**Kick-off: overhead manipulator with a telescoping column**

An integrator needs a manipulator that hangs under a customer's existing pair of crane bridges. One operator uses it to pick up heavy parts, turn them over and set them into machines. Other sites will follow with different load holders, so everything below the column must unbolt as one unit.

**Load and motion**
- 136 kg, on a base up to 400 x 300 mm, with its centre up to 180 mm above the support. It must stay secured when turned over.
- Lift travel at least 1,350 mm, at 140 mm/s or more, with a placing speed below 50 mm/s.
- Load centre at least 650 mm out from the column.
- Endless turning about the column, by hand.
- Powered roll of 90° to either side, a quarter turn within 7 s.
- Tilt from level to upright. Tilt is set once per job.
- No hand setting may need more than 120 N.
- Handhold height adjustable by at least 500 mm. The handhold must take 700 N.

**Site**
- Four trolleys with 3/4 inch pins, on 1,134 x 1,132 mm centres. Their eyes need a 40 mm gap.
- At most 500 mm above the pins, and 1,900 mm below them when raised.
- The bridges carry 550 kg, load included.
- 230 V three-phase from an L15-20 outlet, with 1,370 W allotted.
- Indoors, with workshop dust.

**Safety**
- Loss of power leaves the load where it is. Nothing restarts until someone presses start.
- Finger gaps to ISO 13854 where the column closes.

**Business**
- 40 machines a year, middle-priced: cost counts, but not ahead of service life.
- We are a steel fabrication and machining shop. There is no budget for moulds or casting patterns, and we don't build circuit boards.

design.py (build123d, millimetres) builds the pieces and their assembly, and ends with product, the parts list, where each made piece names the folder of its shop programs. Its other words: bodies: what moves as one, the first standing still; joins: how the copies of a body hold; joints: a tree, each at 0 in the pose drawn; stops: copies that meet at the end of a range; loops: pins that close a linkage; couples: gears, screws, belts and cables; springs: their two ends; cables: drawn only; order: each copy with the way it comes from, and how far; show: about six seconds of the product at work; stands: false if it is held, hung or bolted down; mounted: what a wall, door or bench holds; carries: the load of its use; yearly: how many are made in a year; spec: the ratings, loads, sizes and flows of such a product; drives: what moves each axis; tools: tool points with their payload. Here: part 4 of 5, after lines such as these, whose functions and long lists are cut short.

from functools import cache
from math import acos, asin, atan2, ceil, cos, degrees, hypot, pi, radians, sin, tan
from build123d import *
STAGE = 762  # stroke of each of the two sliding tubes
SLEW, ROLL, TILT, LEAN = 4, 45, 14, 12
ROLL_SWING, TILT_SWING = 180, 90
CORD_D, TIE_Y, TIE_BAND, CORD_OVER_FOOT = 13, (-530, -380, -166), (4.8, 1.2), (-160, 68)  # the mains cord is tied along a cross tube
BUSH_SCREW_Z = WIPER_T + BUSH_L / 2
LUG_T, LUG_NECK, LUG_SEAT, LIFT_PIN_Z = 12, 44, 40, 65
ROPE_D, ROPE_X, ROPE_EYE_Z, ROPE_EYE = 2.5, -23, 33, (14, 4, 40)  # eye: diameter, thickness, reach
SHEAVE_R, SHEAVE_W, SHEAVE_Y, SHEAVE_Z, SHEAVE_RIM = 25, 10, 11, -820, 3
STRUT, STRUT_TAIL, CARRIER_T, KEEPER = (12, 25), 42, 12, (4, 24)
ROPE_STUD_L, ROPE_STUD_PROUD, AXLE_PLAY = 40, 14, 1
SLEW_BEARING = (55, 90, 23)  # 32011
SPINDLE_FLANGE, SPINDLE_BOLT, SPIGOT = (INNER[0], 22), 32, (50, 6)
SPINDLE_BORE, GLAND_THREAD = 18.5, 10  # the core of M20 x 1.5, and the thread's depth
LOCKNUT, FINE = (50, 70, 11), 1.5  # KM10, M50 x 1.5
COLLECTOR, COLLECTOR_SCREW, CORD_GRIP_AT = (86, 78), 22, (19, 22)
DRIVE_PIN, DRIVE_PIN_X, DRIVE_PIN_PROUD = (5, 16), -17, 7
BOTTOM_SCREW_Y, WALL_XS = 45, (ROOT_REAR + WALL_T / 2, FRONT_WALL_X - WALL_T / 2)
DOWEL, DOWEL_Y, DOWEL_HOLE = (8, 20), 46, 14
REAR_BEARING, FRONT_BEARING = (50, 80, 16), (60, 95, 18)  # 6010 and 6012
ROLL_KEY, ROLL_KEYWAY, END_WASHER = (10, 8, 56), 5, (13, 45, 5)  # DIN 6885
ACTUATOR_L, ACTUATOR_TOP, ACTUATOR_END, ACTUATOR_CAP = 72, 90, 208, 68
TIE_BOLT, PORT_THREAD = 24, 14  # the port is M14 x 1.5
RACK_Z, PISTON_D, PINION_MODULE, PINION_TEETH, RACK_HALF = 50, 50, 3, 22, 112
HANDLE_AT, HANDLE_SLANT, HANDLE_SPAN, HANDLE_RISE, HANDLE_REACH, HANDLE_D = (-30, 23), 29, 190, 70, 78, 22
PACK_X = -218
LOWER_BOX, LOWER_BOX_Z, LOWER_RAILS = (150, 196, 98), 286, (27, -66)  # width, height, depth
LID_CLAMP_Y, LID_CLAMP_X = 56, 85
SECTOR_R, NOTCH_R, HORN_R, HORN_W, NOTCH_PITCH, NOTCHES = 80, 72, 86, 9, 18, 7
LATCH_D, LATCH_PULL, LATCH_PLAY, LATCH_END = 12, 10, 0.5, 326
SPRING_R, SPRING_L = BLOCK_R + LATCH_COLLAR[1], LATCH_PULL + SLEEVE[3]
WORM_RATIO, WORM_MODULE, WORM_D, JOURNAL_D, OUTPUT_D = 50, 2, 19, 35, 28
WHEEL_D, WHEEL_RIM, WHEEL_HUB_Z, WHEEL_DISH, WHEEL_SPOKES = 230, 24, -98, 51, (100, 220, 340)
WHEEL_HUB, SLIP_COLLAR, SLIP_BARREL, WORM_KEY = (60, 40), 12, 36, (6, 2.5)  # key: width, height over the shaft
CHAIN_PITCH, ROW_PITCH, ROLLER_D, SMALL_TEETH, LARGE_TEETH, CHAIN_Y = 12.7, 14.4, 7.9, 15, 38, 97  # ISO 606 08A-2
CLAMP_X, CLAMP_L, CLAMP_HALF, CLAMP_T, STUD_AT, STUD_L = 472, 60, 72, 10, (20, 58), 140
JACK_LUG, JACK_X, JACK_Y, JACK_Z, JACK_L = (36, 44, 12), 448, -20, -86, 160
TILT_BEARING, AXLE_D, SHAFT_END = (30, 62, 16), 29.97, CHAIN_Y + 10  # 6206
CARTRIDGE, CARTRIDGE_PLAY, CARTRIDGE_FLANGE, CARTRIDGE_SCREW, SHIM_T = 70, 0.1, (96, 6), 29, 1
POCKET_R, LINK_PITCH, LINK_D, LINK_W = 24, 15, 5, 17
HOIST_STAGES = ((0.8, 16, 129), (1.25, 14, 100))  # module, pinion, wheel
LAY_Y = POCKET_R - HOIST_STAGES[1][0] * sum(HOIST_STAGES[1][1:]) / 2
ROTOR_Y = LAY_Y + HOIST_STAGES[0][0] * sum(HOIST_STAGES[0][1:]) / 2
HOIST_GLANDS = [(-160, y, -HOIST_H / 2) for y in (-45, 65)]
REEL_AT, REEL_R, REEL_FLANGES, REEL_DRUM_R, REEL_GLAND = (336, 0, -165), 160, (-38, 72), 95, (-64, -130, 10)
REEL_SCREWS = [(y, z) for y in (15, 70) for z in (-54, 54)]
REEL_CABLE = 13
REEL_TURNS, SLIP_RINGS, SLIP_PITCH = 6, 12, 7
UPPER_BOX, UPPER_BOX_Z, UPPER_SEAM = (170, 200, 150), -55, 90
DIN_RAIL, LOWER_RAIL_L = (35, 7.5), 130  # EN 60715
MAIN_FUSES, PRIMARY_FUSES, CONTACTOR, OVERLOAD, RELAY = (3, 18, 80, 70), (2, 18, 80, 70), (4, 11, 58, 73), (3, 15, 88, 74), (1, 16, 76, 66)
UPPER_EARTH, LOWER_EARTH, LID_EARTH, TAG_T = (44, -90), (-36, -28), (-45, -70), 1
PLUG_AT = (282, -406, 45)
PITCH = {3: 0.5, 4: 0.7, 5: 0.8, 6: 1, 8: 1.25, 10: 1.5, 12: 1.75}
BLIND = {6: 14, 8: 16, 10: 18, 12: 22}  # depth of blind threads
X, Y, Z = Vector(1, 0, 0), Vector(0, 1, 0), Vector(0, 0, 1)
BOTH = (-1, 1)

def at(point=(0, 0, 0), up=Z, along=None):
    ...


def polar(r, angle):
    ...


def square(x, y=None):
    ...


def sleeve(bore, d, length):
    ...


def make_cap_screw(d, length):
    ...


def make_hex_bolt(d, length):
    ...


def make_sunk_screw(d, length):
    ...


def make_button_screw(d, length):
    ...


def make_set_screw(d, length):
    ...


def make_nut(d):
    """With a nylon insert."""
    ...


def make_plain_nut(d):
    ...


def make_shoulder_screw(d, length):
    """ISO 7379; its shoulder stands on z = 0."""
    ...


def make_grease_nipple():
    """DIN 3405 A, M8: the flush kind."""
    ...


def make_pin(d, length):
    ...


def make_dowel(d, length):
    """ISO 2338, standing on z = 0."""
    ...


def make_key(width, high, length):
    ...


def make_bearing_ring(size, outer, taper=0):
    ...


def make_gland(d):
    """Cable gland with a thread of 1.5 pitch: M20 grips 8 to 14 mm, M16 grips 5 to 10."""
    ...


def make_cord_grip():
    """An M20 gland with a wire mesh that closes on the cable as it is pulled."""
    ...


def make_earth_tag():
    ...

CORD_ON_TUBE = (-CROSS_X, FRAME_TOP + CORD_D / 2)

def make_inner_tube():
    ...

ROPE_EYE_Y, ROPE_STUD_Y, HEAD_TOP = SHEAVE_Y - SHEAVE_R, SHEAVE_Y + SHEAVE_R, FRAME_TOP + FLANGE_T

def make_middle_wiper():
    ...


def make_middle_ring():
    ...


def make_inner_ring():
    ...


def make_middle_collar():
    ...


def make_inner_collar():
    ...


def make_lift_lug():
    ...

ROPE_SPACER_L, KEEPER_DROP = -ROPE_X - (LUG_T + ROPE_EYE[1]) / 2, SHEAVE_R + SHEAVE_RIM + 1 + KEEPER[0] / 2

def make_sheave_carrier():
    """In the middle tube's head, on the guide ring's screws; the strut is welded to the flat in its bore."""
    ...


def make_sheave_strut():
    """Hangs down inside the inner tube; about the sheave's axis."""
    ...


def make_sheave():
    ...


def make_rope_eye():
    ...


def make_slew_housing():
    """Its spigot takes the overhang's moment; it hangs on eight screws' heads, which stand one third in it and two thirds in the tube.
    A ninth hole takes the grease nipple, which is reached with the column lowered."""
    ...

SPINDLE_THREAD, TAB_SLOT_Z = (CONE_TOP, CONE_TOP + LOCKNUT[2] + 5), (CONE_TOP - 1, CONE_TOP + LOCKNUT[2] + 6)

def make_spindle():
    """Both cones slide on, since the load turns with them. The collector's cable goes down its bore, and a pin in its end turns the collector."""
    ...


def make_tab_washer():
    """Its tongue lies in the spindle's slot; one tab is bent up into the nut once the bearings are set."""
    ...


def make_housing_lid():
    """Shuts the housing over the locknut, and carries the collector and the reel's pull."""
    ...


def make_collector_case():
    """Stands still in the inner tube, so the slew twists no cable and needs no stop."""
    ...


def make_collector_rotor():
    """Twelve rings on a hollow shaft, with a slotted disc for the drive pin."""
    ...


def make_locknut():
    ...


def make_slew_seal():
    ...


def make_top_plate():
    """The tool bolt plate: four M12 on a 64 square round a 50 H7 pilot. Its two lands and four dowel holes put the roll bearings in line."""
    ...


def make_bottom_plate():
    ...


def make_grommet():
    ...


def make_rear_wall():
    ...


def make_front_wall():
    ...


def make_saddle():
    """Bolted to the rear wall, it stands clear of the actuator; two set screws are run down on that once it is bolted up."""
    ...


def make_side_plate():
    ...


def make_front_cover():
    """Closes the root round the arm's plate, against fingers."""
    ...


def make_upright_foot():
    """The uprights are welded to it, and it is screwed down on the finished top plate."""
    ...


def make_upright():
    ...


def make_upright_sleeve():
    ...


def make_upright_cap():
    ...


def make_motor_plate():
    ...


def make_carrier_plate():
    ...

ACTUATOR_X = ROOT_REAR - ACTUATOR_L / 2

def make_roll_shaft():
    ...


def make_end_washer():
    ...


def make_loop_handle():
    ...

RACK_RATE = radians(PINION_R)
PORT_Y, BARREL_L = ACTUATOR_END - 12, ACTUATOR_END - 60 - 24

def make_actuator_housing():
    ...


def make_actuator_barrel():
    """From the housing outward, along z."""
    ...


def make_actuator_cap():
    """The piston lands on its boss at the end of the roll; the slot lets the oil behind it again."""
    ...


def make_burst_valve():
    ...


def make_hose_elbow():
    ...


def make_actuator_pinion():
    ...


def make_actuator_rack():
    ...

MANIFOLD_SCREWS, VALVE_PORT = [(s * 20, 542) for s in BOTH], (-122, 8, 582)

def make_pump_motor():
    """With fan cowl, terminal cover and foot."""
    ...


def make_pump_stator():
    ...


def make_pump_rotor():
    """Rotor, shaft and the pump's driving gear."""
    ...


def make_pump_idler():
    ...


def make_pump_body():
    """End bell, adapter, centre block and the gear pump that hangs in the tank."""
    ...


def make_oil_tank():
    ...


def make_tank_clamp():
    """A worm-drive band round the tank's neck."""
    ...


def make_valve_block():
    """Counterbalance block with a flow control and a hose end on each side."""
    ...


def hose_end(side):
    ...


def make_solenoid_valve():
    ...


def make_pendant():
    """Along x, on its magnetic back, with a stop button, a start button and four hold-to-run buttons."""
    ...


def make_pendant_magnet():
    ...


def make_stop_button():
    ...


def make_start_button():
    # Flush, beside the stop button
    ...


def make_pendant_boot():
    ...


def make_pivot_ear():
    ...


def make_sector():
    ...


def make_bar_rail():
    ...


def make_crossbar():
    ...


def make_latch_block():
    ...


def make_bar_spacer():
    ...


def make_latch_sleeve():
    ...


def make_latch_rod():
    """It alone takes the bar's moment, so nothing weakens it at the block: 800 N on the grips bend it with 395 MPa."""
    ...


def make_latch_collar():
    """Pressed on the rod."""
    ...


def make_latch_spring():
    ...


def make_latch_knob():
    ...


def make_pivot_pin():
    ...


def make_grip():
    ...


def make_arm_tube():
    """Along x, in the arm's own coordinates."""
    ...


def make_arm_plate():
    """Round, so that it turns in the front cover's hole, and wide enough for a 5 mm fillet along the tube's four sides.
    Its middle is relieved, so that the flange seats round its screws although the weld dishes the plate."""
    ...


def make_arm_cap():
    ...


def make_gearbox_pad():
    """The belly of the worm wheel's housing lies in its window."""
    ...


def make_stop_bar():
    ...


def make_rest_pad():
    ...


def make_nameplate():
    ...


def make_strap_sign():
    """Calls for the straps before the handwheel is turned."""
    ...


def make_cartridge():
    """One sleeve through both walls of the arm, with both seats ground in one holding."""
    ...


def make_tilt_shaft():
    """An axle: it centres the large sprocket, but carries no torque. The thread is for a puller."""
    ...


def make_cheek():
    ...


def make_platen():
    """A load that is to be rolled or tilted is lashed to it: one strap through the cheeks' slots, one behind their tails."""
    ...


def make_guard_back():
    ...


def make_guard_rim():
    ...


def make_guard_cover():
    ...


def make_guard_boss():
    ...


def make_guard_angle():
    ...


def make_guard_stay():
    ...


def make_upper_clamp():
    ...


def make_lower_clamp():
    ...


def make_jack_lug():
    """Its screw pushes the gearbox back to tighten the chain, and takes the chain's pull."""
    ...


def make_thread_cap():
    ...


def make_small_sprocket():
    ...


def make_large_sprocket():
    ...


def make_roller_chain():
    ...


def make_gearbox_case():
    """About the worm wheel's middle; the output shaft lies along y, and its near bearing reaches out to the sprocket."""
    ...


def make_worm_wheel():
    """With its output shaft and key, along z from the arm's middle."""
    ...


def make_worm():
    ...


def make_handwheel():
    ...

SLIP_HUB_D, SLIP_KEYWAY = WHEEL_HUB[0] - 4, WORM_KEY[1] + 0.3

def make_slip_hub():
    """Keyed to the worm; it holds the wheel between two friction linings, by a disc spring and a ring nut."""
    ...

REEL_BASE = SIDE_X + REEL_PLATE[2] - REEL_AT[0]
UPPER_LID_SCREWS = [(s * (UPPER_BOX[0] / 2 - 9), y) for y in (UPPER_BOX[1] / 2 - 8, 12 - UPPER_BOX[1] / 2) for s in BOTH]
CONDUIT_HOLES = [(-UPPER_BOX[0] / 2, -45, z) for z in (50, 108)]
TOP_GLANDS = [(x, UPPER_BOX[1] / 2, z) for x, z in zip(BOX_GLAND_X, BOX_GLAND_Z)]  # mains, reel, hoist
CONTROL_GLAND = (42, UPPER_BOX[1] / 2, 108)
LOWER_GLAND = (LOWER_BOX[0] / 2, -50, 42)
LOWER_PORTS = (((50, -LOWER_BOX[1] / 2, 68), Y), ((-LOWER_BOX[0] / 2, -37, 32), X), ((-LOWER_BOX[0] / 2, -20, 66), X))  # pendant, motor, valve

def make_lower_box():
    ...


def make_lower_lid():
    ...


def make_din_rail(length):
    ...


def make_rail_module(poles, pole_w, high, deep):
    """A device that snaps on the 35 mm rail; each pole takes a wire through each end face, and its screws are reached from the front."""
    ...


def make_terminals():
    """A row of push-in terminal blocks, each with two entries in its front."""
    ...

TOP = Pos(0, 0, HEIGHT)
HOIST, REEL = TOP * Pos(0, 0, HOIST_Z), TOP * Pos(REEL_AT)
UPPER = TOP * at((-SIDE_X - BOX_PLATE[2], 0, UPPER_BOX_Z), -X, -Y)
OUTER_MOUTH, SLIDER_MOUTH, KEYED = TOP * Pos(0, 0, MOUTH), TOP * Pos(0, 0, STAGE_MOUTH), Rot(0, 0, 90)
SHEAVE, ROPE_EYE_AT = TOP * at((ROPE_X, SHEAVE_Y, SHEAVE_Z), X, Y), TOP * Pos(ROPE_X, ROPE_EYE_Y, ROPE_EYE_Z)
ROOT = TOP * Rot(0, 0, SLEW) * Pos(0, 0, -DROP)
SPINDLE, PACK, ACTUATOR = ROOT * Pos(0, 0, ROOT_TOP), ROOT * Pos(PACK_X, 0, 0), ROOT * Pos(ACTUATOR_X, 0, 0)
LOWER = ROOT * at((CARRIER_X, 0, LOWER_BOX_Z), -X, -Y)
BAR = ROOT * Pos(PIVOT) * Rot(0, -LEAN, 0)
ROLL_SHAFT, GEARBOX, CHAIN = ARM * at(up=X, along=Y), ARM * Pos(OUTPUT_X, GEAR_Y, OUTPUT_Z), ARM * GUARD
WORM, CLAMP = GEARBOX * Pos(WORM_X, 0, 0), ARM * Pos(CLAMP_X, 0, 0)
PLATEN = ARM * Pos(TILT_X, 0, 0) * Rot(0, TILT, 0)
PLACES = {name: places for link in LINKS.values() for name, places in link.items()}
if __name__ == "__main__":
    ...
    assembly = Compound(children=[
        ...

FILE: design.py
        PLACES["Middle wiper"][0] * make_middle_wiper(),  # Middle wiper-1
        PLACES["Middle collar"][0] * make_middle_collar(),  # Middle collar-1
        PLACES["Middle ring"][0] * make_middle_ring(),  # Middle ring-1
        *[place * make_sunk_screw(5, 10) for place in PLACES["Middle bush screw"]],  # Middle bush screw
        *[place * make_sunk_screw(5, 12) for place in PLACES["Middle collar screw"]],  # Middle collar screw
        *[place * make_sunk_screw(5, 25) for place in PLACES["Middle ring screw"]],  # Middle ring screw
        PLACES["Sheave carrier"][0] * make_sheave_carrier(),  # Sheave carrier-1
        PLACES["Sheave strut"][0] * make_sheave_strut(),  # Sheave strut-1
        PLACES["Sheave screw"][0] * make_shoulder_screw(8, SHEAVE_W + 2 * AXLE_PLAY),  # Sheave screw-1
        PLACES["Rope keeper"][0] * make_pin(*KEEPER),  # Rope keeper-1
        PLACES["Sheave"][0] * make_sheave(),  # Sheave-1
        PLACES["Inner tube"][0] * make_inner_tube(),  # Inner tube-1
        PLACES["Lift lug"][0] * make_lift_lug(),  # Lift lug-1
        PLACES["Rope eye"][0] * make_rope_eye(),  # Rope eye-1
        PLACES["Rope spacer"][0] * sleeve(6.4, 12, ROPE_SPACER_L),  # Rope spacer-1
        PLACES["Rope screw"][0] * make_cap_screw(6, 30),  # Rope screw-1
        PLACES["Inner collar"][0] * make_inner_collar(),  # Inner collar-1
        PLACES["Inner ring"][0] * make_inner_ring(),  # Inner ring-1
        *[place * make_sunk_screw(5, 10) for place in PLACES["Inner ring screw"]],  # Inner ring screw
        PLACES["Slew housing"][0] * make_slew_housing(),  # Slew housing-1
        *[place * make_cap_screw(8, 10) for place in PLACES["Housing screw"]],  # Housing screw
        PLACES["Grease nipple"][0] * make_grease_nipple(),  # Grease nipple-1
        PLACES["Housing lid"][0] * make_housing_lid(),  # Housing lid-1
        *[place * make_sunk_screw(4, 12) for place in PLACES["Housing lid screw"]],  # Housing lid screw
        PLACES["Collector case"][0] * make_collector_case(),  # Collector case-1
        *[place * make_sunk_screw(4, 12) for place in PLACES["Collector screw"]],  # Collector screw
        PLACES["Cord grip"][0] * make_cord_grip(),  # Cord grip-1
        *[place * make_bearing_ring(SLEW_BEARING, True, 3) for place in PLACES["Slew bearing cup"]],  # Slew bearing cup
        PLACES["Slew seal"][0] * make_slew_seal(),  # Slew seal-1
        PLACES["Spindle"][0] * make_spindle(),  # Spindle-1
        *[place * make_bearing_ring(SLEW_BEARING, False, 3) for place in PLACES["Slew bearing cone"]],  # Slew bearing cone
        PLACES["Locknut"][0] * make_locknut(),  # Locknut-1
        PLACES["Tab washer"][0] * make_tab_washer(),  # Tab washer-1
        PLACES["Drive pin"][0] * make_dowel(*DRIVE_PIN),  # Drive pin-1
        PLACES["Collector rotor"][0] * make_collector_rotor(),  # Collector rotor-1
        PLACES["Spindle gland"][0] * make_gland(20),  # Spindle gland-1
        *[place * make_cap_screw(12, 35) for place in PLACES["Spindle screw"]],  # Spindle screw
        PLACES["Top plate"][0] * make_top_plate(),  # Top plate-1
        PLACES["Rear wall"][0] * make_rear_wall(),  # Rear wall-1
        PLACES["Front wall"][0] * make_front_wall(),  # Front wall-1
        *[place * make_dowel(*DOWEL) for place in PLACES["Wall dowel"]],  # Wall dowel
        *[place * make_cap_screw(8, 35) for place in PLACES["Rear wall screw"]],  # Rear wall screw
        *[place * make_cap_screw(8, 20) for place in PLACES["Front wall screw"]],  # Front wall screw
        PLACES["Saddle"][0] * make_saddle(),  # Saddle-1
        *[place * make_cap_screw(10, 40) for place in PLACES["Saddle bolt"]],  # Saddle bolt
        *[place * make_set_screw(10, 20) for place in PLACES["Saddle screw"]],  # Saddle screw
        PLACES["Upright foot"][0] * make_upright_foot(),  # Upright foot-1
        *[place * make_cap_screw(8, 20) for place in PLACES["Foot screw"]],  # Foot screw
        *[place * make_upright() for place in PLACES["Upright"]],  # Upright
        *[place * make_upright_sleeve() for place in PLACES["Upright sleeve"]],  # Upright sleeve
        *[place * make_upright_cap() for place in PLACES["Upright cap"]],  # Upright cap
        PLACES["Motor plate"][0] * make_motor_plate(),  # Motor plate-1
        PLACES["Carrier plate"][0] * make_carrier_plate(),  # Carrier plate-1
        PLACES["Bottom plate"][0] * make_bottom_plate(),  # Bottom plate-1
        *[place * make_cap_screw(10, 30) for place in PLACES["Bottom screw"]],  # Bottom screw
        *[place * make_pivot_ear() for place in PLACES["Pivot ear"]],  # Pivot ear
        PLACES["Sector"][0] * make_sector(),  # Sector-1
        *[place * make_side_plate() for place in PLACES["Side plate"]],  # Side plate
        *[place * make_cap_screw(8, 25) for place in PLACES["Side screw"]],  # Side screw
        PLACES["Front cover"][0] * make_front_cover(),  # Front cover-1
        *[place * make_button_screw(6, 12) for place in PLACES["Front cover screw"]],  # Front cover screw
        *[place * make_loop_handle() for place in PLACES["Loop handle"]],  # Loop handle
        *[place * make_cap_screw(8, 25) for place in PLACES["Handle screw"]],  # Handle screw
        PLACES["Grommet"][0] * make_grommet(),  # Grommet-1
        PLACES["Rear bearing outer"][0] * make_bearing_ring(REAR_BEARING, True),  # Rear bearing outer-1
        PLACES["Front bearing outer"][0] * make_bearing_ring(FRONT_BEARING, True),  # Front bearing outer-1
        PLACES["Actuator housing"][0] * make_actuator_housing(),  # Actuator housing-1
        *[place * make_actuator_barrel() for place in PLACES["Actuator barrel"]],  # Actuator barrel
        *[place * make_actuator_cap() for place in PLACES["Actuator cap"]],  # Actuator cap
        *[place * make_burst_valve() for place in PLACES["Burst valve"]],  # Burst valve
        *[place * make_hex_bolt(6, 35) for place in PLACES["Tie bolt"]],  # Tie bolt
        *[place * make_hose_elbow() for place in PLACES["Hose elbow"]],  # Hose elbow
        *[place * make_cap_screw(8, 90) for place in PLACES["Actuator screw"]],  # Actuator screw
        PLACES["Pump motor"][0] * make_pump_motor(),  # Pump motor-1
        PLACES["Pump stator"][0] * make_pump_stator(),  # Pump stator-1
        PLACES["Pump rotor"][0] * make_pump_rotor(),  # Pump rotor-1
        PLACES["Pump body"][0] * make_pump_body(),  # Pump body-1
        PLACES["Oil tank"][0] * make_oil_tank(),  # Oil tank-1
        PLACES["Tank clamp"][0] * make_tank_clamp(),  # Tank clamp-1
        PLACES["Valve block"][0] * make_valve_block(),  # Valve block-1
        PLACES["Solenoid valve"][0] * make_solenoid_valve(),  # Solenoid valve-1
        *[place * make_cap_screw(8, 120) for place in PLACES["Manifold screw"]],  # Manifold screw
        PLACES["Pump idler"][0] * make_pump_idler(),  # Pump idler-1
        *[place * make_hex_bolt(8, 50) for place in PLACES["Motor bolt"]],  # Motor bolt
        *[place * make_nut(8) for place in PLACES["Motor nut"]],  # Motor nut
        PLACES["Lower box"][0] * make_lower_box(),  # Lower box-1
        PLACES["Lower lid"][0] * make_lower_lid(),  # Lower lid-1
        *[place * make_cap_screw(5, 12) for place in PLACES["Lower lid screw"]],  # Lower lid screw
        PLACES["Lower gland"][0] * make_gland(20),  # Lower gland-1
        *[place * make_gland(16) for place in PLACES["Lead gland"]],  # Lead gland
        PLACES["Lower earth tag"][0] * make_earth_tag(),  # Lower earth tag-1
        PLACES["Lower earth screw"][0] * make_button_screw(5, 8),  # Lower earth screw-1
        *[place * make_din_rail(LOWER_RAIL_L) for place in PLACES["Lower rail"]],  # Lower rail
        *[place * make_button_screw(5, 8) for place in PLACES["Lower rail screw"]],  # Lower rail screw
        PLACES["Pump contactor"][0] * make_rail_module(*CONTACTOR),  # Pump contactor-1
        PLACES["Overload"][0] * make_rail_module(*OVERLOAD),  # Overload-1
        *[place * make_rail_module(*RELAY) for place in PLACES["Valve relay"]],  # Valve relay
        PLACES["Lower terminals"][0] * make_terminals(),  # Lower terminals-1
        PLACES["Pendant"][0] * make_pendant(),  # Pendant-1
        PLACES["Pendant magnet"][0] * make_pendant_magnet(),  # Pendant magnet-1
        PLACES["Stop button"][0] * make_stop_button(),  # Stop button-1
        PLACES["Start button"][0] * make_start_button(),  # Start button-1
        PLACES["Pendant boot"][0] * make_pendant_boot(),  # Pendant boot-1
        PLACES["Actuator rack"][0] * make_actuator_rack(),  # Actuator rack-1
        *[place * make_bar_rail() for place in PLACES["Bar rail"]],  # Bar rail
        PLACES["Crossbar"][0] * make_crossbar(),  # Crossbar-1
        PLACES["Latch block"][0] * make_latch_block(),  # Latch block-1
        PLACES["Bar spacer"][0] * make_bar_spacer(),  # Bar spacer-1
        PLACES["Latch sleeve"][0] * make_latch_sleeve(),  # Latch sleeve-1
        PLACES["Latch spring"][0] * make_latch_spring(),  # Latch spring-1
        *[place * make_grip() for place in PLACES["Grip"]],  # Grip
        PLACES["Pivot pin"][0] * make_pivot_pin(),  # Pivot pin-1
        *[place * sleeve(8.4, 24, 2) for place in PLACES["Pivot washer"]],  # Pivot washer
        *[place * make_button_screw(8, 16) for place in PLACES["Pivot screw"]],  # Pivot screw
        PLACES["Latch rod"][0] * make_latch_rod(),  # Latch rod-1
        PLACES["Latch collar"][0] * make_latch_collar(),  # Latch collar-1
        PLACES["Latch knob"][0] * make_latch_knob(),  # Latch knob-1
        PLACES["Roll shaft"][0] * make_roll_shaft(),  # Roll shaft-1
        PLACES["Roll key"][0] * make_key(*ROLL_KEY),  # Roll key-1
        PLACES["Actuator pinion"][0] * make_actuator_pinion(),  # Actuator pinion-1
        PLACES["End washer"][0] * make_end_washer(),  # End washer-1
        PLACES["End screw"][0] * make_cap_screw(12, 25),  # End screw-1
        PLACES["Rear bearing inner"][0] * make_bearing_ring(REAR_BEARING, False),  # Rear bearing inner-1
        PLACES["Front bearing inner"][0] * make_bearing_ring(FRONT_BEARING, False),  # Front bearing inner-1
        *[place * make_hex_bolt(12, 30) for place in PLACES["Flange screw"]],  # Flange screw
        PLACES["Arm plate"][0] * make_arm_plate(),  # Arm plate-1
        PLACES["Arm tube"][0] * make_arm_tube(),  # Arm tube-1
        PLACES["Arm cap"][0] * make_arm_cap(),  # Arm cap-1
        PLACES["Gearbox pad"][0] * make_gearbox_pad(),  # Gearbox pad-1
        PLACES["Stop bar"][0] * make_stop_bar(),  # Stop bar-1
        PLACES["Rest pad"][0] * make_rest_pad(),  # Rest pad-1
        *[place * make_sunk_screw(5, 50) for place in PLACES["Rest screw"]],  # Rest screw
        PLACES["Nameplate"][0] * make_nameplate(),  # Nameplate-1
        *[place * make_button_screw(3, 6) for place in PLACES["Nameplate screw"]],  # Nameplate screw
        PLACES["Strap sign"][0] * make_strap_sign(),  # Strap sign-1
        *[place * make_button_screw(3, 6) for place in PLACES["Strap sign screw"]],  # Strap sign screw
        PLACES["Cartridge"][0] * make_cartridge(),  # Cartridge-1
        *[place * make_sunk_screw(5, 12) for place in PLACES["Cartridge screw"]],  # Cartridge screw
        *[place * make_bearing_ring(TILT_BEARING, True) for place in PLACES["Tilt bearing outer"]],  # Tilt bearing outer
        PLACES["Gearbox case"][0] * make_gearbox_case(),  # Gearbox case-1
        *[place * sleeve(8.4, 16, 1.6) for place in PLACES["Gearbox washer"]],  # Gearbox washer
        *[place * make_cap_screw(8, 20) for place in PLACES["Gearbox screw"]],  # Gearbox screw
        PLACES["Upper clamp"][0] * make_upper_clamp(),  # Upper clamp-1
        PLACES["Lower clamp"][0] * make_lower_clamp(),  # Lower clamp-1
        *[place * make_pin(8, STUD_L) for place in PLACES["Clamp stud"]],  # Clamp stud
        *[place * make_nut(8) for place in PLACES["Clamp nut"]],  # Clamp nut
        *[place * make_thread_cap() for place in PLACES["Thread cap"]],  # Thread cap
        PLACES["Jack lug"][0] * make_jack_lug(),  # Jack lug-1
        PLACES["Jack screw"][0] * make_hex_bolt(12, JACK_L),  # Jack screw-1
        PLACES["Jack nut"][0] * make_plain_nut(12),  # Jack nut-1
        PLACES["Roller chain"][0] * make_roller_chain(),  # Roller chain-1
        PLACES["Guard back"][0] * make_guard_back(),  # Guard back-1
        PLACES["Guard rim"][0] * make_guard_rim(),  # Guard rim-1
        *[place * make_guard_boss() for place in PLACES["Guard boss"]],  # Guard boss
        PLACES["Guard angle"][0] * make_guard_angle(),  # Guard angle-1
        *[place * make_button_screw(5, 8) for place in PLACES["Angle screw"]],  # Angle screw
        PLACES["Guard stay"][0] * make_guard_stay(),  # Guard stay-1
        PLACES["Stay screw"][0] * make_cap_screw(5, 35),  # Stay screw-1
        PLACES["Guard cover"][0] * make_guard_cover(),  # Guard cover-1
        *[place * make_button_screw(4, 10) for place in PLACES["Cover screw"]],  # Cover screw
        PLACES["Worm"][0] * make_worm(),  # Worm-1
        PLACES["Slip hub"][0] * make_slip_hub(),  # Slip hub-1
        PLACES["Handwheel"][0] * make_handwheel(),  # Handwheel-1
        PLACES["Handwheel set screw"][0] * make_set_screw(6, 16),  # Handwheel set screw-1
        PLACES["Worm wheel"][0] * make_worm_wheel(),  # Worm wheel-1
        PLACES["Small sprocket"][0] * make_small_sprocket(),  # Small sprocket-1
        PLACES["Small sprocket washer"][0] * make_end_washer(),  # Small sprocket washer-1
        PLACES["Small sprocket screw"][0] * make_cap_screw(12, 25),  # Small sprocket screw-1
        PLACES["Platen"][0] * make_platen(),  # Platen-1
        *[place * sleeve(6.4, 12, 1.6) for place in PLACES["Lip washer"]],  # Lip washer
        *[place * make_cap_screw(6, 8) for place in PLACES["Lip screw"]],  # Lip screw
        *[place * make_cheek() for place in PLACES["Cheek"]],  # Cheek
        *[place * make_set_screw(6, 16) for place in PLACES["Cheek set screw"]],  # Cheek set screw
        PLACES["Tilt shaft"][0] * make_tilt_shaft(),  # Tilt shaft-1
        *[place * make_bearing_ring(TILT_BEARING, False) for place in PLACES["Tilt bearing inner"]],  # Tilt bearing inner
        *[place * sleeve(TILT_BEARING[0], 37, SHIM_T) for place in PLACES["Shim"]],  # Shim
        PLACES["Large sprocket"][0] * make_large_sprocket(),  # Large sprocket-1
        *[place * make_cap_screw(10, 50) for place in PLACES["Large sprocket screw"]],  # Large sprocket screw
    ])

# ================================================================ the product
YELLOW, BLUE, GREY = "#f6dc3c paint", "#2f5690 paint", "#86919a paint"


def copies(*names):
    return [f"{name}-{k + 1}" for name in names for k in range(len(PLACES[name]))]


def point(frame, p=(0, 0, 0)):
    return [round(v, 4) for v in (frame * Pos(*p)).position]


def heading(frame, way):
    return [round(v, 6) for v in ((frame * Pos(*way)).position - frame.position).normalized()]


def made(material, finish, *names):
    return {name: {"folder": name.lower().replace(" ", "_"), "material": material, "finish": finish} for name in names}


def bought(what, *names, **more):
    return {name: {"bought": what, **more} for name in names}


def unit(what, *parts):
    """The parts of one bought unit: name, material, finish, grams."""
    return {name: {"bought": what, "material": material, "finish": finish, "grams": grams} for name, material, finish, grams in parts}


def thread(d, start, way, length, male=False, pitch=None):
    start = Vector(start)
    return {"male": male, "d": d, "pitch": pitch or PITCH[d], "from": list(start), "to": list(start + way * length)}


HOIST_UNIT = unit(
    "electric chain hoist 550 kg: two-speed brake motor 230 V 3-phase 900 W with 58:1 gearbox, slip clutch and limit switches",
    ("Hoist case", "aluminium", BLUE, 5200), ("Hoist cover", "aluminium", BLUE, 1300), ("Chain guide", "PA6", "black plastic", 200),
    ("Hoist motor housing", "aluminium", BLUE, 1900), ("Hoist cowl", "aluminium", "#8fa3c8 paint", 330), ("Hoist stator", "steel", "copper", 3700),
    ("Hoist rotor", "steel", "steel", 1800), ("Hoist layshaft", "steel", "steel", 1400), ("Pocket wheel", "steel", "steel", 2700),
    ("Hoist brake", "steel", "zinc steel", 1500), ("Hoist bearing", "steel", "steel", 30), ("Hoist board", "FR4", "green plastic", 80),
    ("Hoist controls", "PA6", "light grey plastic", 1200), ("Load chain", "steel", "zinc steel", 650), ("Slack chain", "steel", "zinc steel", 1000),
    ("Chain bucket", "HDPE", "black plastic", 300))
REEL_UNIT = unit(
    "spring cable reel with twelve slip rings, 600 V 16 A, brass M8 inserts in its foot",
    ("Reel bracket", "PA6-GF30", YELLOW, 3600), ("Reel spool", "PA6-GF30", YELLOW, 2200), ("Reel spring", "spring steel", "blackened steel", 2000),
    ("Slip rings", "brass", "copper", 500), ("Brush holder", "bakelite", "black plastic", 120), ("Wound cable", "rubber", "#1f5a40 rubber", 1030))
ACTUATOR_UNIT = unit(
    "hydraulic rack and pinion rotary actuator, twin cylinder 50 bore, 180 degrees between its end stops, 100 bar, with a hose-burst valve in each port",
    ("Actuator housing", "ductile iron", "#26262a paint", 4200), ("Actuator barrel", "steel", "#55432f paint", 1500), ("Actuator cap", "steel", "#8c878c paint", 900),
    ("Burst valve", "steel", "steel", 12), ("Hose elbow", "steel", "zinc steel", 130), ("Actuator pinion", "steel", "steel", 1000), ("Actuator rack", "steel", "steel", 2300))
PACK_UNIT = unit(
    "hydraulic power pack: motor 230 V 3-phase 370 W, gear pump 1.2 l/min 80 bar, relief at 100 bar, 4/3 solenoid valve 24 V and counterbalance valves",
    ("Pump motor", "steel", GREY, 3200), ("Pump stator", "steel", "copper", 4300), ("Pump rotor", "steel", "steel", 2400), ("Pump idler", "steel", "steel", 40),
    ("Pump body", "aluminium", "#c9c5b8 paint", 2800), ("Oil tank", "HDPE", "#e2e2d2 plastic", 1400), ("Valve block", "aluminium", "aluminium", 1400),
    ("Solenoid valve", "steel", "#3c3638 paint", 1100))
GEARBOX_UNIT = unit(
    "worm gearbox 50:1, 63 mm centres, self-locking, 200 N m and 6 kN overhung at hand speed",
    ("Gearbox case", "cast iron", "#40342a paint", 7600), ("Worm", "steel", "steel", 520), ("Worm wheel", "bronze", "bronze", 2700))
COLLECTOR_UNIT = unit(
    "slip ring collector 86 x 78, twelve ways, 440 V 10 A, sealed, with an M20 entry",
    ("Collector case", "aluminium", "aluminium", 620), ("Collector rotor", "brass", "copper", 330))
PENDANT_UNIT = unit(
    "control pendant 24 V with emergency stop, start button and four hold-to-run push buttons, lift and roll locking each other out through break contacts",
    ("Pendant", "ABS", "#eeb81e plastic", 260), ("Stop button", "ABS", "red plastic", 10), ("Start button", "ABS", "green plastic", 3), ("Pendant boot", "rubber", "black rubber", 25))
HANDWHEEL_UNIT = unit(
    "three-spoke handwheel 230 on a friction torque limiter set to 11 N m, bore 19 with keyway",
    ("Handwheel", "aluminium", "aluminium", 1100), ("Slip hub", "steel", "zinc steel", 440))

PIECES = {
    **made("mild steel S235", YELLOW, "Frame cap", "Hanger tab", "Centre plate", "Box plate", "Reel plate", "Cage pad",
           "Cage foot", "Cage post", "Cage beam", "Hanger beam", "Steady bar", "Steady stub", "Cage cap", "Outer tube", "Column flange", "Gusset", "Guide plate", "Head plate", "Head collar",
           "Column spacer", "Top plate", "Rear wall", "Front wall", "Saddle", "Upright foot", "Upright", "Upright sleeve", "Upright cap", "Motor plate", "Carrier plate", "Bottom plate", "Pivot ear", "Sector",
           "Side plate", "Front cover", "Bar rail", "Crossbar", "Latch block", "Bar spacer", "Latch sleeve", "Arm plate", "Arm tube", "Arm cap", "Gearbox pad",
           "Upper clamp", "Lower clamp", "Jack lug", "Guard boss", "Guard angle", "Guard stay", "Platen"),
    **made("structural steel S355", YELLOW, "Long tube", "Cross tube", "Short tube", "Cheek", "Stop bar"),
    **made("steel DC01", YELLOW, "Guard back", "Guard rim", "Guard cover"),
    **made("structural steel S355", "#77777c steel", "Middle tube", "Inner tube", "Lift lug"),
    **made("mild steel S235", "blackened steel", "Outer bush", "Middle bush", "Middle collar", "Inner collar", "Sheave carrier", "Sheave strut", "End washer", "Housing lid"),
    "Small sprocket washer": {"folder": "end_washer", "material": "mild steel S235", "finish": "blackened steel"},
    **made("steel C45", "blackened steel", "Slew housing", "Cartridge", "Latch collar", "Pivot pin"),
    **made("alloy steel 42CrMo4", "blackened steel", "Spindle", "Roll shaft", "Tilt shaft", "Latch rod"),
    **made("phosphor bronze", "bronze", "Middle key"),
    "Outer key": {"folder": "middle_key", "material": "phosphor bronze", "finish": "bronze"},
    **made("acetal (POM)", "white plastic", "Middle ring", "Inner ring"),
    **made("acetal (POM)", "black plastic", "Rest pad"),
    **made("felt", "black felt", "Outer wiper", "Middle wiper"),
    **made("aluminium 5052-H32", "aluminium", "Nameplate"),
    **made("aluminium 5052-H32", BLUE, "Strap sign"),
    **made("spring steel", "steel", "Latch spring"),
    **HOIST_UNIT, **REEL_UNIT, **ACTUATOR_UNIT, **PACK_UNIT, **GEARBOX_UNIT, **COLLECTOR_UNIT, **PENDANT_UNIT, **HANDWHEEL_UNIT,
    **unit("tapered roller bearing 32011", ("Slew bearing cup", "steel", "steel", 380), ("Slew bearing cone", "steel", "steel", 170)),
    **unit("ball bearing 6010-2RS C3", ("Rear bearing outer", "steel", "steel", 180), ("Rear bearing inner", "steel", "steel", 80)),
    **unit("ball bearing 6012-2RS C3", ("Front bearing outer", "steel", "steel", 290), ("Front bearing inner", "steel", "steel", 130)),
    **unit("ball bearing 6206-2RS", ("Tilt bearing outer", "steel", "steel", 130), ("Tilt bearing inner", "steel", "steel", 70)),
    **unit("shaft seal 68 x 90 x 10", ("Slew seal", "rubber NBR", "black rubber", 40)),
    **unit("bearing nut KM10, M50 x 1.5", ("Locknut", "steel", "steel", 140)),
    **unit("tab washer MB10", ("Tab washer", "steel", "steel", 16)),
    **unit("flush grease nipple DIN 3405 A M8", ("Grease nipple", "steel", "zinc steel", 3)),
    **unit("steel-backed PTFE bearing strip 1 x 54, cut to length", ("Outer liner", "steel", "dark grey paint", 165), ("Middle liner", "steel", "dark grey paint", 135)),
    **unit("wire rope sheave 56 x 10 with sealed ball bearing, bore 8", ("Sheave", "steel", "zinc steel", 150)),
    **unit("swage stud M6 for 2.5 mm wire rope", ("Rope stud", "stainless steel 316", "steel", 13)),
    **unit("swage eye 6 for 2.5 mm wire rope", ("Rope eye", "stainless steel 316", "steel", 9)),
    **unit("spacer 6.4 x 12 x 15", ("Rope spacer", "steel", "zinc steel", 10)),
    **unit("spring pin ISO 8752 4 x 24", ("Rope keeper", "steel", "steel", 1.5)),
    **unit("shoulder screw ISO 7379 8 x 12, M6", ("Sheave screw", "steel", "blackened steel", 12)),
    **unit("shoulder screw ISO 7379 8 x 20, M6", ("Roller screw", "steel", "blackened steel", 15)),
    **unit("shoulder screw ISO 7379 16 x 30, M12, class 12.9", ("Lift pin", "steel", "blackened steel", 100)),
    **unit("sprocket 08A-2, 15 teeth, bore 28 with keyway", ("Small sprocket", "steel", "blackened steel", 380)),
    **unit("sprocket 08A-2, 38 teeth, bore 30, drilled for four M10", ("Large sprocket", "steel", "blackened steel", 2600)),
    **unit("duplex roller chain ISO 606 08A-2, 27.8 kN, 128 links with connecting link", ("Roller chain", "steel", "blackened steel", 1950)),
    **unit("angled loop handle 190 mm with brass M8 inserts", ("Loop handle", "PA6-GF30", "#35353a plastic", 180)),
    **unit("handlebar grip 28 x 140", ("Grip", "rubber", "#2c2c30 rubber", 65)),
    **unit("pull knob 30 with M6 stud", ("Latch knob", "bakelite", "black plastic", 25)),
    **unit("thread cap M8", ("Thread cap", "rubber", "#d8402e rubber", 1)),
    **unit("neodymium pot magnet 25 x 18 with M6 stud, 200 N", ("Pendant magnet", "magnet", "zinc steel", 38)),
    **unit("grooved cable roller 34 x 19, bore 8", ("Guide roller", "acetal (POM)", "black plastic", 14)),
    **unit("cable tie 4.8 x 300", ("Cord tie", "PA6", "white plastic", 1.6), ("Foot tie", "PA6", "white plastic", 1.8)),
    **unit("cord grip M20 x 1.5 with wire mesh, for 12 to 14 mm cable", ("Cord grip", "stainless steel 304", "steel", 70)),
    **unit("cable grommet 13 x 20 x 18", ("Grommet", "rubber NBR", "black rubber", 6)),
    **bought("worm-drive hose clip 100 to 120, band 12 x 0.7", "Tank clamp", material="stainless steel 304", finish="steel", grams=40, flexible=True),
    **unit("cable gland M20 x 1.5", *[(f"{where} gland", "PA6", "#a5a5a0 plastic", 12) for where in ("Hoist", "Reel", "Upper", "Lower", "Spindle")]),
    **unit("cable gland M16 x 1.5", *[(f"{what} gland", "PA6", "#a5a5a0 plastic", 8) for what in ("Control", "Lead")]),
    **unit("toothed earth tag M5, 2.5 mm2", *[(f"{where} earth tag", "brass", "brass", 1.2) for where in ("Upper", "Lower")]),
    **unit("steel enclosure 200 x 170 x 150, punched", ("Upper box", "steel", GREY, 1800)),
    **unit("enclosure cover 200 x 170", ("Upper lid", "steel", GREY, 520)),
    **unit("steel enclosure 8 x 6 x 4 in, punched", ("Lower box", "steel", "#c3c8cc paint", 1200)),
    **unit("clamp cover 8 x 6 in with gasket", ("Lower lid", "steel", "#a9aeb0 paint", 480)),
    **unit("top-hat rail 35 x 7.5 x 146", ("Upper rail", "steel", "zinc steel", 50)),
    **unit("top-hat rail 35 x 7.5 x 56", ("Terminal rail", "steel", "zinc steel", 20)),
    **unit("top-hat rail 35 x 7.5 x 130", ("Lower rail", "steel", "zinc steel", 45)),
    **unit("control transformer 230 V to 24 V, 100 VA, with 4 A secondary fuse", ("Transformer", "steel", "#5a4a32 paint", 2000)),
    **unit("fuse holder, 3 poles, with 10 A fuses", ("Fuse holder", "PA6", "light grey plastic", 220)),
    **unit("fuse holder, 2 poles, with 1.6 A time-delay fuses", ("Primary fuse holder", "PA6", "light grey plastic", 140)),
    **unit("contactor, 3 poles and a make contact, 12 A, coil 24 V", *[(f"{what} contactor", "PA6", "dark grey plastic", 240) for what in ("Main", "Pump")]),
    **unit("motor overload switch 1.6 to 2.5 A", ("Overload", "PA6", "light grey plastic", 260)),
    **unit("relay 24 V 8 A on a rail socket", ("Valve relay", "PA6", "blue plastic", 70)),
    **unit("push-in terminal blocks 1.5 mm2, front entry, thirteen ways with earth", *[(f"{where} terminals", "PA6", "grey plastic", 60) for where in ("Upper", "Lower")]),
    **unit("mains plug NEMA L15-20P, 250 V 3-phase", ("Plug", "PA6", "#39322a plastic", 170)),
    **unit("parallel key DIN 6885 A 10 x 8 x 56", ("Roll key", "steel", "steel", 34)),
    **unit("shim washer 30 x 37 x 1", ("Shim", "steel", "steel", 3)),  # picked from 0.5 to 1.5 to suit the welded cheeks
    **unit("washer ISO 7093 M8", ("Pivot washer", "steel", "zinc steel", 6)),
    # Every screw without a nylon-insert nut goes in with medium threadlocker, but those of the lids and the earth tags.
    **bought("ISO4017 M10x16", "Cage bolt"), **bought("ISO4017 M12x75", "Hanger bolt"), **bought("ISO4017 M12x100", "Column bolt"),
    **bought("ISO2338 8x20", "Wall dowel"), **bought("ISO2338 5x16", "Drive pin"), **bought("ISO4017 M8x50", "Motor bolt"), **bought(f"ROD M8x{STUD_L}", "Clamp stud"),
    **bought("ISO7040 M12", "Hanger nut", "Column nut", "Lift nut"), **bought("ISO7040 M8", "Motor nut", "Clamp nut"),
    **bought(f"ISO4017 M12x{JACK_L}", "Jack screw"), **bought("ISO4032 M12", "Jack nut"), **bought("ISO4032 M6", "Rope nut"), **bought("ISO4017 M12x30", "Flange screw"),
    **bought("ISO7089 M12", "Column washer", "Lift washer"), **bought("ISO7089 M8", "Gearbox washer"), **bought("ISO10642 M4x12", "Housing lid screw", "Collector screw"),
    **bought("ISO10642 M4x8", "Middle key screw"), **bought("ISO10642 M4x10", "Outer key screw"), **bought("ISO10642 M5x25", "Middle ring screw"),
    **bought("ISO10642 M5x10", "Outer bush screw", "Middle bush screw", "Inner ring screw"), **bought("ISO10642 M5x12", "Middle collar screw", "Cartridge screw"),
    **bought("ISO10642 M8x20", "Reel screw", finish=YELLOW), **bought("ISO10642 M5x50", "Rest screw"),
    **bought("ISO7380 M3x6", "Nameplate screw", "Strap sign screw"), **bought("ISO7380 M4x8", "Upper lid screw"), **bought("ISO7380 M4x10", "Cover screw", finish="blackened steel"),
    **bought("ISO7380 M5x8", "Angle screw", finish="blackened steel"), **bought("ISO7380 M5x10", "Transformer screw"),
    **bought("ISO7380 M5x8", "Upper rail screw", "Lower rail screw", "Upper earth screw", "Lower earth screw"),
    **bought("ISO7380 M6x12", "Front cover screw"), **bought("ISO7380 M8x16", "Pivot screw"),
    **bought("ISO4762 M5x12", "Lower lid screw"), **bought("ISO4762 M5x35", "Stay screw"),
    **bought("ISO4762 M6x8", "Lip screw", finish="blackened steel"), **bought("ISO7089 M6", "Lip washer", finish="blackened steel"),
    **bought("ISO4762 M8x25", "Side screw", "Handle screw"), **bought("ISO4762 M8x20", "Gearbox screw", "Front wall screw", "Foot screw"), **bought("ISO4762 M8x35", "Rear wall screw"),
    **bought("ISO4762 M6x30", "Rope screw"), **bought("ISO4762 M8x10", "Housing screw"), **bought("ISO4762 M8x90", "Actuator screw"),
    **bought("ISO4762 M8x120", "Manifold screw"), **bought("ISO4017 M6x35", "Tie bolt"), **bought("ISO4762 M10x30", "Bottom screw"), **bought("ISO4762 M10x50", "Large sprocket screw"),
    **bought("ISO4762 M12x25", "End screw", "Small sprocket screw"), **bought("ISO4762 M12x35", "Spindle screw"), **bought("ISO4762 M10x40", "Saddle bolt"),
    **bought("ISO4026 M6x16", "Handwheel set screw", "Cheek set screw"), **bought("ISO4026 M10x20", "Saddle screw"),
}

THREADS = {
    "Hoist case": [thread(20, p, Z, 6, pitch=1.5) for p in HOIST_GLANDS],
    "Reel bracket": [thread(20, REEL_GLAND, Y, 16, pitch=1.5)] + [thread(8, (REEL_BASE, y, z), X, 15) for y, z in REEL_SCREWS],
    "Upper box": ([thread(20, p, -Y, 6, pitch=1.5) for p in TOP_GLANDS] + [thread(20, p, X, 6, pitch=1.5) for p in CONDUIT_HOLES]
                  + [thread(16, CONTROL_GLAND, -Y, 6, pitch=1.5)] + [thread(4, (*p, UPPER_BOX[2]), -Z, 6) for p in UPPER_LID_SCREWS]),
    "Lower box": ([thread(20, LOWER_GLAND, -X, 6, pitch=1.5)] + [thread(16, start, way, 6, pitch=1.5) for start, way in LOWER_PORTS]
                  + [thread(5, (LID_CLAMP_X, s * LID_CLAMP_Y, LOWER_BOX[2] - 16), -Z, 10) for s in BOTH]),
    **{f"{where} gland": [thread(20, (0, 0, 0), -Z, 6, True, 1.5)] for where in ("Hoist", "Reel", "Upper", "Lower", "Spindle")},
    **{f"{what} gland": [thread(16, (0, 0, 0), -Z, 6, True, 1.5)] for what in ("Control", "Lead")},
    "Actuator barrel": [thread(6, (x, y, BARREL_L), -Z, 16) for x, y in square(TIE_BOLT)],
    "Actuator cap": [thread(PORT_THREAD, (ACTUATOR_CAP / 2, 0, 12), -X, 12, pitch=1.5)],
    "Hose elbow": [thread(PORT_THREAD, (0, 0, 0), -X, 10, True, 1.5)],
    "Pump body": [thread(8, (-54, y, z), X, 22) for y, z in MANIFOLD_SCREWS],
    "Valve block": [thread(20, VALVE_PORT, -Z, 22, pitch=1.5)],
    "Solenoid valve": [thread(20, VALVE_PORT, -Z, 20, True, 1.5)],
    "Lower clamp": [thread(8, (x, y, 0), Z, CLAMP_T) for x, y in square(*STUD_AT)],
    "Worm wheel": [thread(12, Z * SHAFT_END, -Z, 22)],
    "Pendant": [thread(6, Z * 18, Z, 9)],
    "Pendant magnet": [thread(6, Z * 18, Z, 7, True)],
    "Loop handle": [thread(8, (s * HANDLE_SPAN / 2, 0, 0), Z, BLIND[8]) for s in BOTH],
    "Latch knob": [thread(6, (0, 0, 0), -Z, 12, True)],
    "Locknut": [thread(LOCKNUT[0], (0, 0, 0), Z, LOCKNUT[2], pitch=FINE)],
    "Spindle": [thread(LOCKNUT[0], Z * SPINDLE_THREAD[0], Z, SPINDLE_THREAD[1] - SPINDLE_THREAD[0], True, FINE), thread(20, Z * -SPIGOT[1], Z, GLAND_THREAD, pitch=FINE)],
    "Collector case": [thread(20, (*CORD_GRIP_AT, COLLECTOR[1]), -Z, 8, pitch=1.5)] + [thread(4, p, Z, 9) for p in square(COLLECTOR_SCREW)],
    "Cord grip": [thread(20, (0, 0, 0), -Z, 6, True, 1.5)],
    "Slip hub": [thread(6, (SLIP_HUB_D / 2, 0, -SLIP_COLLAR / 2), -X, (SLIP_HUB_D - WORM_D) / 2 - SLIP_KEYWAY)],
    "Grease nipple": [thread(8, (0, 0, 0), -Z, 6, True)],
    "Lift pin": [thread(12, (0, 0, 0), -Z, 18, True)],
    "Rope stud": [thread(6, (0, 0, 0), -Z, ROPE_STUD_L, True)],
    **{name: [thread(6, (0, 0, 0), -Z, 11, True)] for name in ("Sheave screw", "Roller screw")},
}
for name, threads in THREADS.items():
    PIECES[name] = {**PIECES[name], "threads": threads}


def joined(how, name, other, *numbers):
    """Joins each copy of name to the copy of other whose number is given for it; to the first."""
    return [[copy, f"{other}-{numbers[k] if numbers else 1}", how] for k, copy in enumerate(copies(name))]


def welded(name, other, *numbers):
    return joined("weld", name, other, *numbers)  # MIG fillets; TIG on the guard and the sleeves


JOINS = [
    *welded("Cross tube", "Long tube", 1, 1), *welded("Cross tube", "Long tube", 2, 2), *welded("Short tube", "Cross tube", 1, 1), *welded("Short tube", "Cross tube", 2, 2),
    *welded("Cross tube", "Centre plate"), *welded("Short tube", "Centre plate"), *welded("Frame cap", "Long tube", 1, 1, 2, 2),
    *welded("Hanger tab", "Long tube", 1, 1, 1, 1, 2, 2, 2, 2), *welded("Cage pad", "Cross tube", 1, 1, 2, 2), *welded("Box plate", "Cross tube", 1), *welded("Reel plate", "Cross tube", 2),
    *welded("Cage post", "Cage foot", 1, 2, 3, 4), *welded("Cage post", "Cage beam", 1, 2, 1, 2), *welded("Cage beam", "Hanger beam"),
    *welded("Steady stub", "Cage post", 3, 4), *welded("Steady stub", "Steady bar"), *welded("Cage cap", "Steady bar"),
    *welded("Column flange", "Outer tube"), *welded("Gusset", "Outer tube"), *welded("Gusset", "Column flange"), *welded("Guide plate", "Head plate"),
    *welded("Head collar", "Head plate"), *welded("Lift lug", "Inner tube"), *welded("Sheave strut", "Sheave carrier"), *joined("press", "Rope keeper", "Sheave strut"),
    *[join for where in ("Outer", "Middle") for what in ("wiper", "liner") for join in joined("glue", f"{where} {what}", f"{where} bush")],
    *joined("press", "Slew bearing cup", "Slew housing"), *joined("press", "Slew seal", "Slew housing"),
    *joined("press", "Drive pin", "Spindle"), *joined("press", "Grommet", "Bottom plate"),
    *[[dowel, wall, "press"] for dowel, wall in zip(copies("Wall dowel"), 2 * copies("Rear wall") + 2 * copies("Front wall"))], *welded("Upright", "Upright foot"),
    *welded("Upright cap", "Upright", 1, 2), *welded("Upright sleeve", "Upright", 1, 1, 2, 2), *welded("Upright", "Motor plate"), *welded("Upright", "Carrier plate"),
    *welded("Pivot ear", "Bottom plate"), *welded("Sector", "Bottom plate"),
    *joined("press", "Rear bearing inner", "Roll shaft"), *joined("press", "Front bearing inner", "Roll shaft"),
    *joined("glue", "Front bearing outer", "Front wall"),  # medium retaining compound; this bearing locates the shaft, and the rear one floats
    *welded("Bar rail", "Crossbar"), *welded("Bar rail", "Latch block"), *welded("Bar rail", "Bar spacer"), *welded("Latch sleeve", "Latch block"),
    *joined("press", "Grip", "Crossbar"), *joined("press", "Latch collar", "Latch rod"),
    *welded("Arm plate", "Arm tube"), *welded("Arm cap", "Arm tube"), *welded("Gearbox pad", "Arm tube"), *welded("Stop bar", "Arm tube"),
    *joined("press", "Tilt bearing outer", "Cartridge"), *joined("glue", "Tilt bearing inner", "Tilt shaft"),  # retaining compound
    *welded("Jack lug", "Lower clamp"), *joined("press", "Thread cap", "Clamp stud", 1, 2, 3, 4), *welded("Cheek", "Platen"),
    *welded("Guard rim", "Guard back"), *welded("Guard boss", "Guard rim"), *welded("Guard angle", "Guard rim"), *welded("Guard stay", "Guard back"),
    *[join for name in ("Fuse holder", "Main contactor", "Primary fuse holder") for join in joined("snap", name, "Upper rail")], *joined("snap", "Upper terminals", "Terminal rail"),
    *[join for name in ("Pump contactor", "Overload", "Valve relay") for join in joined("snap", name, "Lower rail")],
    *joined("snap", "Lower terminals", "Lower rail", 2), *joined("magnet", "Pendant magnet", "Upright"),
    *joined("tie", "Cord tie", "Cross tube"), *joined("tie", "Foot tie", "Cross tube"),
    *joined("press", "Pump stator", "Pump motor"), *joined("clamp", "Tank clamp", "Oil tank"), *joined("press", "Oil tank", "Pump body"),  # as sold; the tank's neck has an O-ring
]


def joint(name, kind, on, moves, frame, axis, where=(0, 0, 0), **more):
    return {"name": name, "type": kind, "on": on, "moves": moves, "at": point(frame, where), "axis": heading(frame, axis), **more}


CHAIN_RATIO, BAR_SWING = LARGE_TEETH / SMALL_TEETH, NOTCH_PITCH * (NOTCHES - 1)
TILT_RANGE, ROLL_RANGE = [-TILT, TILT_SWING - TILT], [-ROLL_SWING / 2 - ROLL, ROLL_SWING / 2 - ROLL]
WHEEL_TURN = WORM_RATIO * CHAIN_RATIO  # degrees of handwheel for one of tilt
JOINTS = [
    joint("lift", "slide", "frame", "chain", TOP, -Z, Z * LIFT_PIN_Z, range=[0, 2 * STAGE]),
    joint("middle stage", "slide", "frame", "middle", OUTER_MOUTH, -Z, Z * BUSH_SCREW_Z, range=[0, STAGE]),
    joint("inner stage", "slide", "middle", "inner", SLIDER_MOUTH, -Z, Z * BUSH_SCREW_Z, range=[0, STAGE]),
    joint("sheave", "hinge", "middle", "sheave", SHEAVE, Z),
    joint("slew", "hinge", "inner", "root", SLIDER_MOUTH, Z, Z * SLEW_BEARING[2] / 2),  # endless
    joint("roll", "hinge", "root", "arm", ROOT, X, X * WALL_XS[1], range=ROLL_RANGE),
    joint("rack", "slide", "root", "rack", ACTUATOR, -Y, Z * RACK_Z, range=[a * RACK_RATE for a in ROLL_RANGE]),
    joint("tilt", "hinge", "arm", "platen", PLATEN, Y, range=TILT_RANGE),
    joint("worm wheel", "hinge", "arm", "worm wheel", GEARBOX, Y),
    joint("handwheel", "hinge", "arm", "handwheel", WORM, Z, range=[a * WHEEL_TURN for a in TILT_RANGE]),
    joint("slip", "hinge", "handwheel", "wheel rim", WORM, Z, Z * (WHEEL_HUB_Z - 26), holds_by=["Slip hub-1", "Handwheel-1"]),
    joint("handlebar", "hinge", "root", "handlebar", BAR, -Y, range=[0, BAR_SWING], after={"latch": LATCH_PULL}, holds_by=["Latch rod-1", "Sector-1"]),
    joint("latch", "slide", "handlebar", "latch", BAR, Z, Z * SPRING_R, range=[0, LATCH_PULL]),
    joint("pocket wheel", "hinge", "frame", "pocket wheel", HOIST, X, Y * POCKET_R),
    joint("hoist layshaft", "hinge", "frame", "hoist layshaft", HOIST, X, Y * LAY_Y),
    joint("hoist rotor", "hinge", "frame", "hoist rotor", HOIST, X, (100, ROTOR_Y, 0)),
    joint("spool", "hinge", "frame", "spool", REEL, -Y),
    joint("plug", "ball", "frame", "plug", TOP, Y, PLUG_AT, slack=True),  # dangles at the end of the mains cord
]
WOUND_R, LAST_TURN = REEL_DRUM_R + REEL_CABLE / 2, REEL_FLANGES[0] + 5 + (REEL_TURNS - 0.5) * REEL_CABLE
COUPLES = [
    {"follows": "middle stage", "drive": "inner stage", "ratio": 1, "cable": True},
    {"follows": "pocket wheel", "drive": "lift", "ratio": degrees(1 / POCKET_R), "between": ["Pocket wheel-1", "Load chain-1"], "unit": True},
    {"follows": "hoist layshaft", "drive": "pocket wheel", "ratio": -HOIST_STAGES[1][2] / HOIST_STAGES[1][1], "between": ["Hoist layshaft-1", "Pocket wheel-1"], "unit": True},
    {"follows": "hoist rotor", "drive": "hoist layshaft", "ratio": -HOIST_STAGES[0][2] / HOIST_STAGES[0][1], "between": ["Hoist rotor-1", "Hoist layshaft-1"], "unit": True},
    {"follows": "rack", "drive": "roll", "ratio": RACK_RATE, "between": ["Actuator rack-1", "Actuator pinion-1"], "unit": True},
    # The rated load at its full height, on the upright platen, asks 414 N m: 5.4 kN in the chain, 163 N m of the gearbox and 9.3 at the handwheel
    # The handwheel's hub slips at 11 N m, which is 193 N m at the gearbox and 488 at the platen
    {"follows": "worm wheel", "drive": "handwheel", "ratio": 1 / WORM_RATIO, "between": ["Worm wheel-1", "Worm-1"], "unit": True},
    {"follows": "tilt", "drive": "worm wheel", "between": ["Large sprocket-1", "Small sprocket-1"], "belt": "Roller chain-1"},
]


def run(body, frame, *points):
    """Points of a cable on one body; each heads from the one before it to the one after."""
    points = [Vector(p) for p in points]
    ways = [points[min(k + 1, len(points) - 1)] - points[max(k - 1, 0)] for k in range(len(points))]
    return [[body, point(frame, p), heading(frame, way)] for p, way in zip(points, ways)]


def bend(body, frame, r, angles, sense=1):
    """Points of a cable on an arc about a frame's z axis."""
    return [[body, point(frame, polar(r, a)), heading(frame, polar(sense, a + 90))] for a in angles]


def laid(body, frame, r, *corners):
    """Points of a cable that runs straight from corner to corner, and turns each on the radius r."""
    corners = [Vector(p) for p in corners]
    ways = [(b - a).normalized() for a, b in zip(corners, corners[1:])]
    points = [(corners[0], ways[0])]
    for corner, before, after in zip(corners[1:], ways, ways[1:]):
        reach = r * tan(radians(before.get_angle(after)) / 2)
        points += [(corner - before * reach, before), (corner + after * reach, after)]
    return [[body, point(frame, p), heading(frame, way)] for p, way in points + [(corners[-1], ways[-1])]]


def cable(d, finish, *runs):
    return {"d": d, "finish": finish, "through": [p for part in runs for p in part]}


def from_upper_box(gland, *inside):
    return laid("frame", UPPER, 33, *inside, Vector(TOP_GLANDS[gland]) + Y * 34)


def through(port, inward):
    """Points of a cable on its way out through a gland."""
    return [Vector(port) + inward * k for k in (14, 0, -22, -30)]


def hose(s):
    start, way = hose_end(s)
    start, port = start + X * PACK_X, Vector(ACTUATOR_X + ACTUATOR_CAP / 2 + 17, s * PORT_Y, RACK_Z + 72)
    return cable(14, "#2e2e30 rubber", run("root", ROOT, start - way * 25, start, (-190, s * 116, 402), (-100, s * 132, 358), (-88, s * 155, 268), (-128, s * 186, 185), port, port - Z * 30))


# Supply: 230 V 3-phase, 10 A fuses: plug (which is the isolator), black cord, fuses, main contactor.
#   Hoist motor 900 W, 4.7 A, and its brake and limit switches: reversing and speed contactors and rectifier on the hoist's board; yellow cable.
#   Pump motor 370 W, 2 A: yellow cable, reel, green cable down the column, collector, green cable, pump contactor, overload switch, motor lead.
#   Transformer 100 VA, 0.43 A: from two phases behind the fuses, through two time-delay fuses of 1.6 A of its own.
# Control: 24 V, 4 A, from the transformer; grey conduit from its secondary to the upper terminals.
#   Valve solenoids, 1 A each: the two relays, valve lead.
#   Pendant buttons: yellow cord to the lower terminals, collector, reel, yellow cable, upper terminals, and black control lead to the hoist's contactors.
#     The lift buttons are fed through break contacts of the roll buttons, and the other way round, so the two motors never run together.
#   Stop and start buttons: in series with the main contactor's coil; its make contact bridges the start button, so it holds itself in, and stays out
#     after a stop or a loss of mains until start is pressed. The same contact feeds the motion buttons, relays and solenoids:
#     a stop cuts both motors and the valve, which sets the brake and centres the valve.
# Slip rings, in the reel and in the collector: three phases, earth, switched 24 V, 0 V, three for stop and start, and up, down and fast.
# Earth: a core in each mains cable, and a slip ring of its own; in each box a wire to the screw that bonds box and steelwork, and one to the lid.
CORD, GREEN, EARTH = "#d9b23c rubber", "#1f5a40 rubber", "#7fb52a plastic"
WIRE_D, WIRE_BEND = 3, 9
WIRES = [
    ("frame", UPPER, [
        [(55, 88, 32), (55, 71, 32)],  # mains cord to fuses
        [(19, -5, 32), (19, -17, 32), (-0.5, -17, 32), (-0.5, 6, 32)],  # fuses to main contactor
        [(-0.5, 60, 32), (-0.5, 75, 32), (-0.5, 75, 93), (28, -44, 93), (28, -44, 40)],  # main contactor to terminals
        [(37, -5, 32), (37, -18, 32), (37, -18, 88), (-52, 84, 88), (-52, 84, 32), (-52, 71, 32)],  # fuses to primary fuses
        [(-52, -5, 32), (-52, -17, 32), (-52, -17, 100), (-36, -54, 100), (-36, -54, 87.5)],  # primary fuses to transformer
        [(-46, -66, 87.5), (-46, -66, 108), (-60, -45, 108), (-78, -45, 108)],  # transformer to conduit
        [(-78, -45, 50), (-68, -45, 50), (-68, -11, 50), (32, -11, 60), (32, -44, 60), (32, -44, 40)]]),  # conduit to terminals
    ("frame", REEL, [[(-64, -128, 10), (-64, -118, 10), (-46, -118, 0), (0, -118, 0), (0, 24, 0), (13, 24, 0)]]),  # gland to slip rings
    ("spool", REEL, [[(52, 20, 0), (REEL_DRUM_R + 1, 20, 0)]]),  # brushes to the wound cable
    ("root", LOWER, [
        [(62, -50, 42), (40, -50, 42), (40, -50, 76), (-14, -78, 76), (-14, -78, 40)],  # green cable to terminals
        [(50, -86, 68), (50, -74, 68), (3, -78, 68), (3, -78, 40)],  # pendant's cord to terminals
        [(-26.5, -54, 40), (-26.5, -54, 56), (-25.5, -30, 56), (-25.5, -30, 32), (-25.5, 0, 32)],  # terminals to pump contactor
        [(-25.5, 54, 32), (-25.5, 83, 32), (5, 83, 32), (5, 69, 32)],  # pump contactor to overload
        [(-5.5, -54, 40), (-5.5, -54, 64), (37, -28, 64), (37, -28, 32), (37, -9, 32)],  # terminals to the relays
        [(37, 63, 32), (37, 77, 32), (57, 77, 32), (57, 63, 32)]]),
]
EARTH_WIRES = [
    ("frame", UPPER, [
        [(58, 92, 32), (58, 81, 32), (78, 81, 32), (78, -22, 32), (78, -22, 60), (78, -44, 60), (78, -44, 40)],
        [(78, -68, 40), (78, -68, 60), (78, -90, 60), (78, -90, 3.7), (54, -90, 3.7)],
        [(74, -68, 40), (74, -68, 128), (*LID_EARTH, 128), (*LID_EARTH, UPPER_BOX[2] - 8)]]),
    ("root", LOWER, [
        [(11, -54, 40), (11, -54, 54), (11, -28, 54), (11, -28, 3.7), (-26, -28, 3.7)],
        [(-39, -78, 40), (-39, -78, 58), (*LID_EARTH, 78), (*LID_EARTH, LOWER_BOX[2] - 8)]]),
]
CABLES = [
    cable(6, "zinc steel", run("frame", HOIST, (0, 0, 0), (0, 0, -10)), run("chain", HOIST, (0, 0, -20), (0, 0, -30))),  # the load chain, paid out
    cable(ROPE_D, "zinc steel", run("frame", TOP, (ROPE_X, ROPE_STUD_Y, -4), (ROPE_X, ROPE_STUD_Y, -24)),  # 7 x 19 wire rope
          bend("middle", SHEAVE, SHEAVE_R, range(0, -181, -30), -1), run("inner", ROPE_EYE_AT, Z * (-ROPE_EYE[2] - 6), Z * (10 - ROPE_EYE[2]))),
    cable(CORD_D, "#2e2e30 rubber", from_upper_box(0, (55, 86, 32)),
          bend("frame", TOP * at((-186, -55, 80), polar(1, 10), polar(1, 100)) * Pos(-42, 0), 42, (45, 90, 130)),
          run("frame", TOP, (-167, -146, 85), (CORD_OVER_FOOT[0], TIE_Y[2], CORD_OVER_FOOT[1]), (-150, -215, 44), (-140, -290, 34),
              *[(CORD_ON_TUBE[0], y + dy, CORD_ON_TUBE[1]) for y in TIE_Y[1::-1] for dy in (20, 0, -20)], (-102, -620, 38), (-87, -750, 45), (-37, -826, 45), (78, -755, 45), (234, -575, 45),
              (278, -480, 45), Vector(PLUG_AT) - Y * 20),
          run("plug", TOP, PLUG_AT, Vector(PLUG_AT) + Y * 18)),
    cable(11, CORD, from_upper_box(1, (47, -68, 42), (47, -68, 110), (47, 0, 110), (0, 60, 110)),
          run("frame", TOP, (-254, -22, 124), (-222, -84, 152), (-180, -160, 125), (-130, -228, 82), (-60, -250, 55), (70, -252, 50), (185, -245, 42), (255, -222, -40), (272, -205, -125)),
          run("frame", REEL, Vector(REEL_GLAND) - Y * 34, Vector(REEL_GLAND) + Y * 10)),
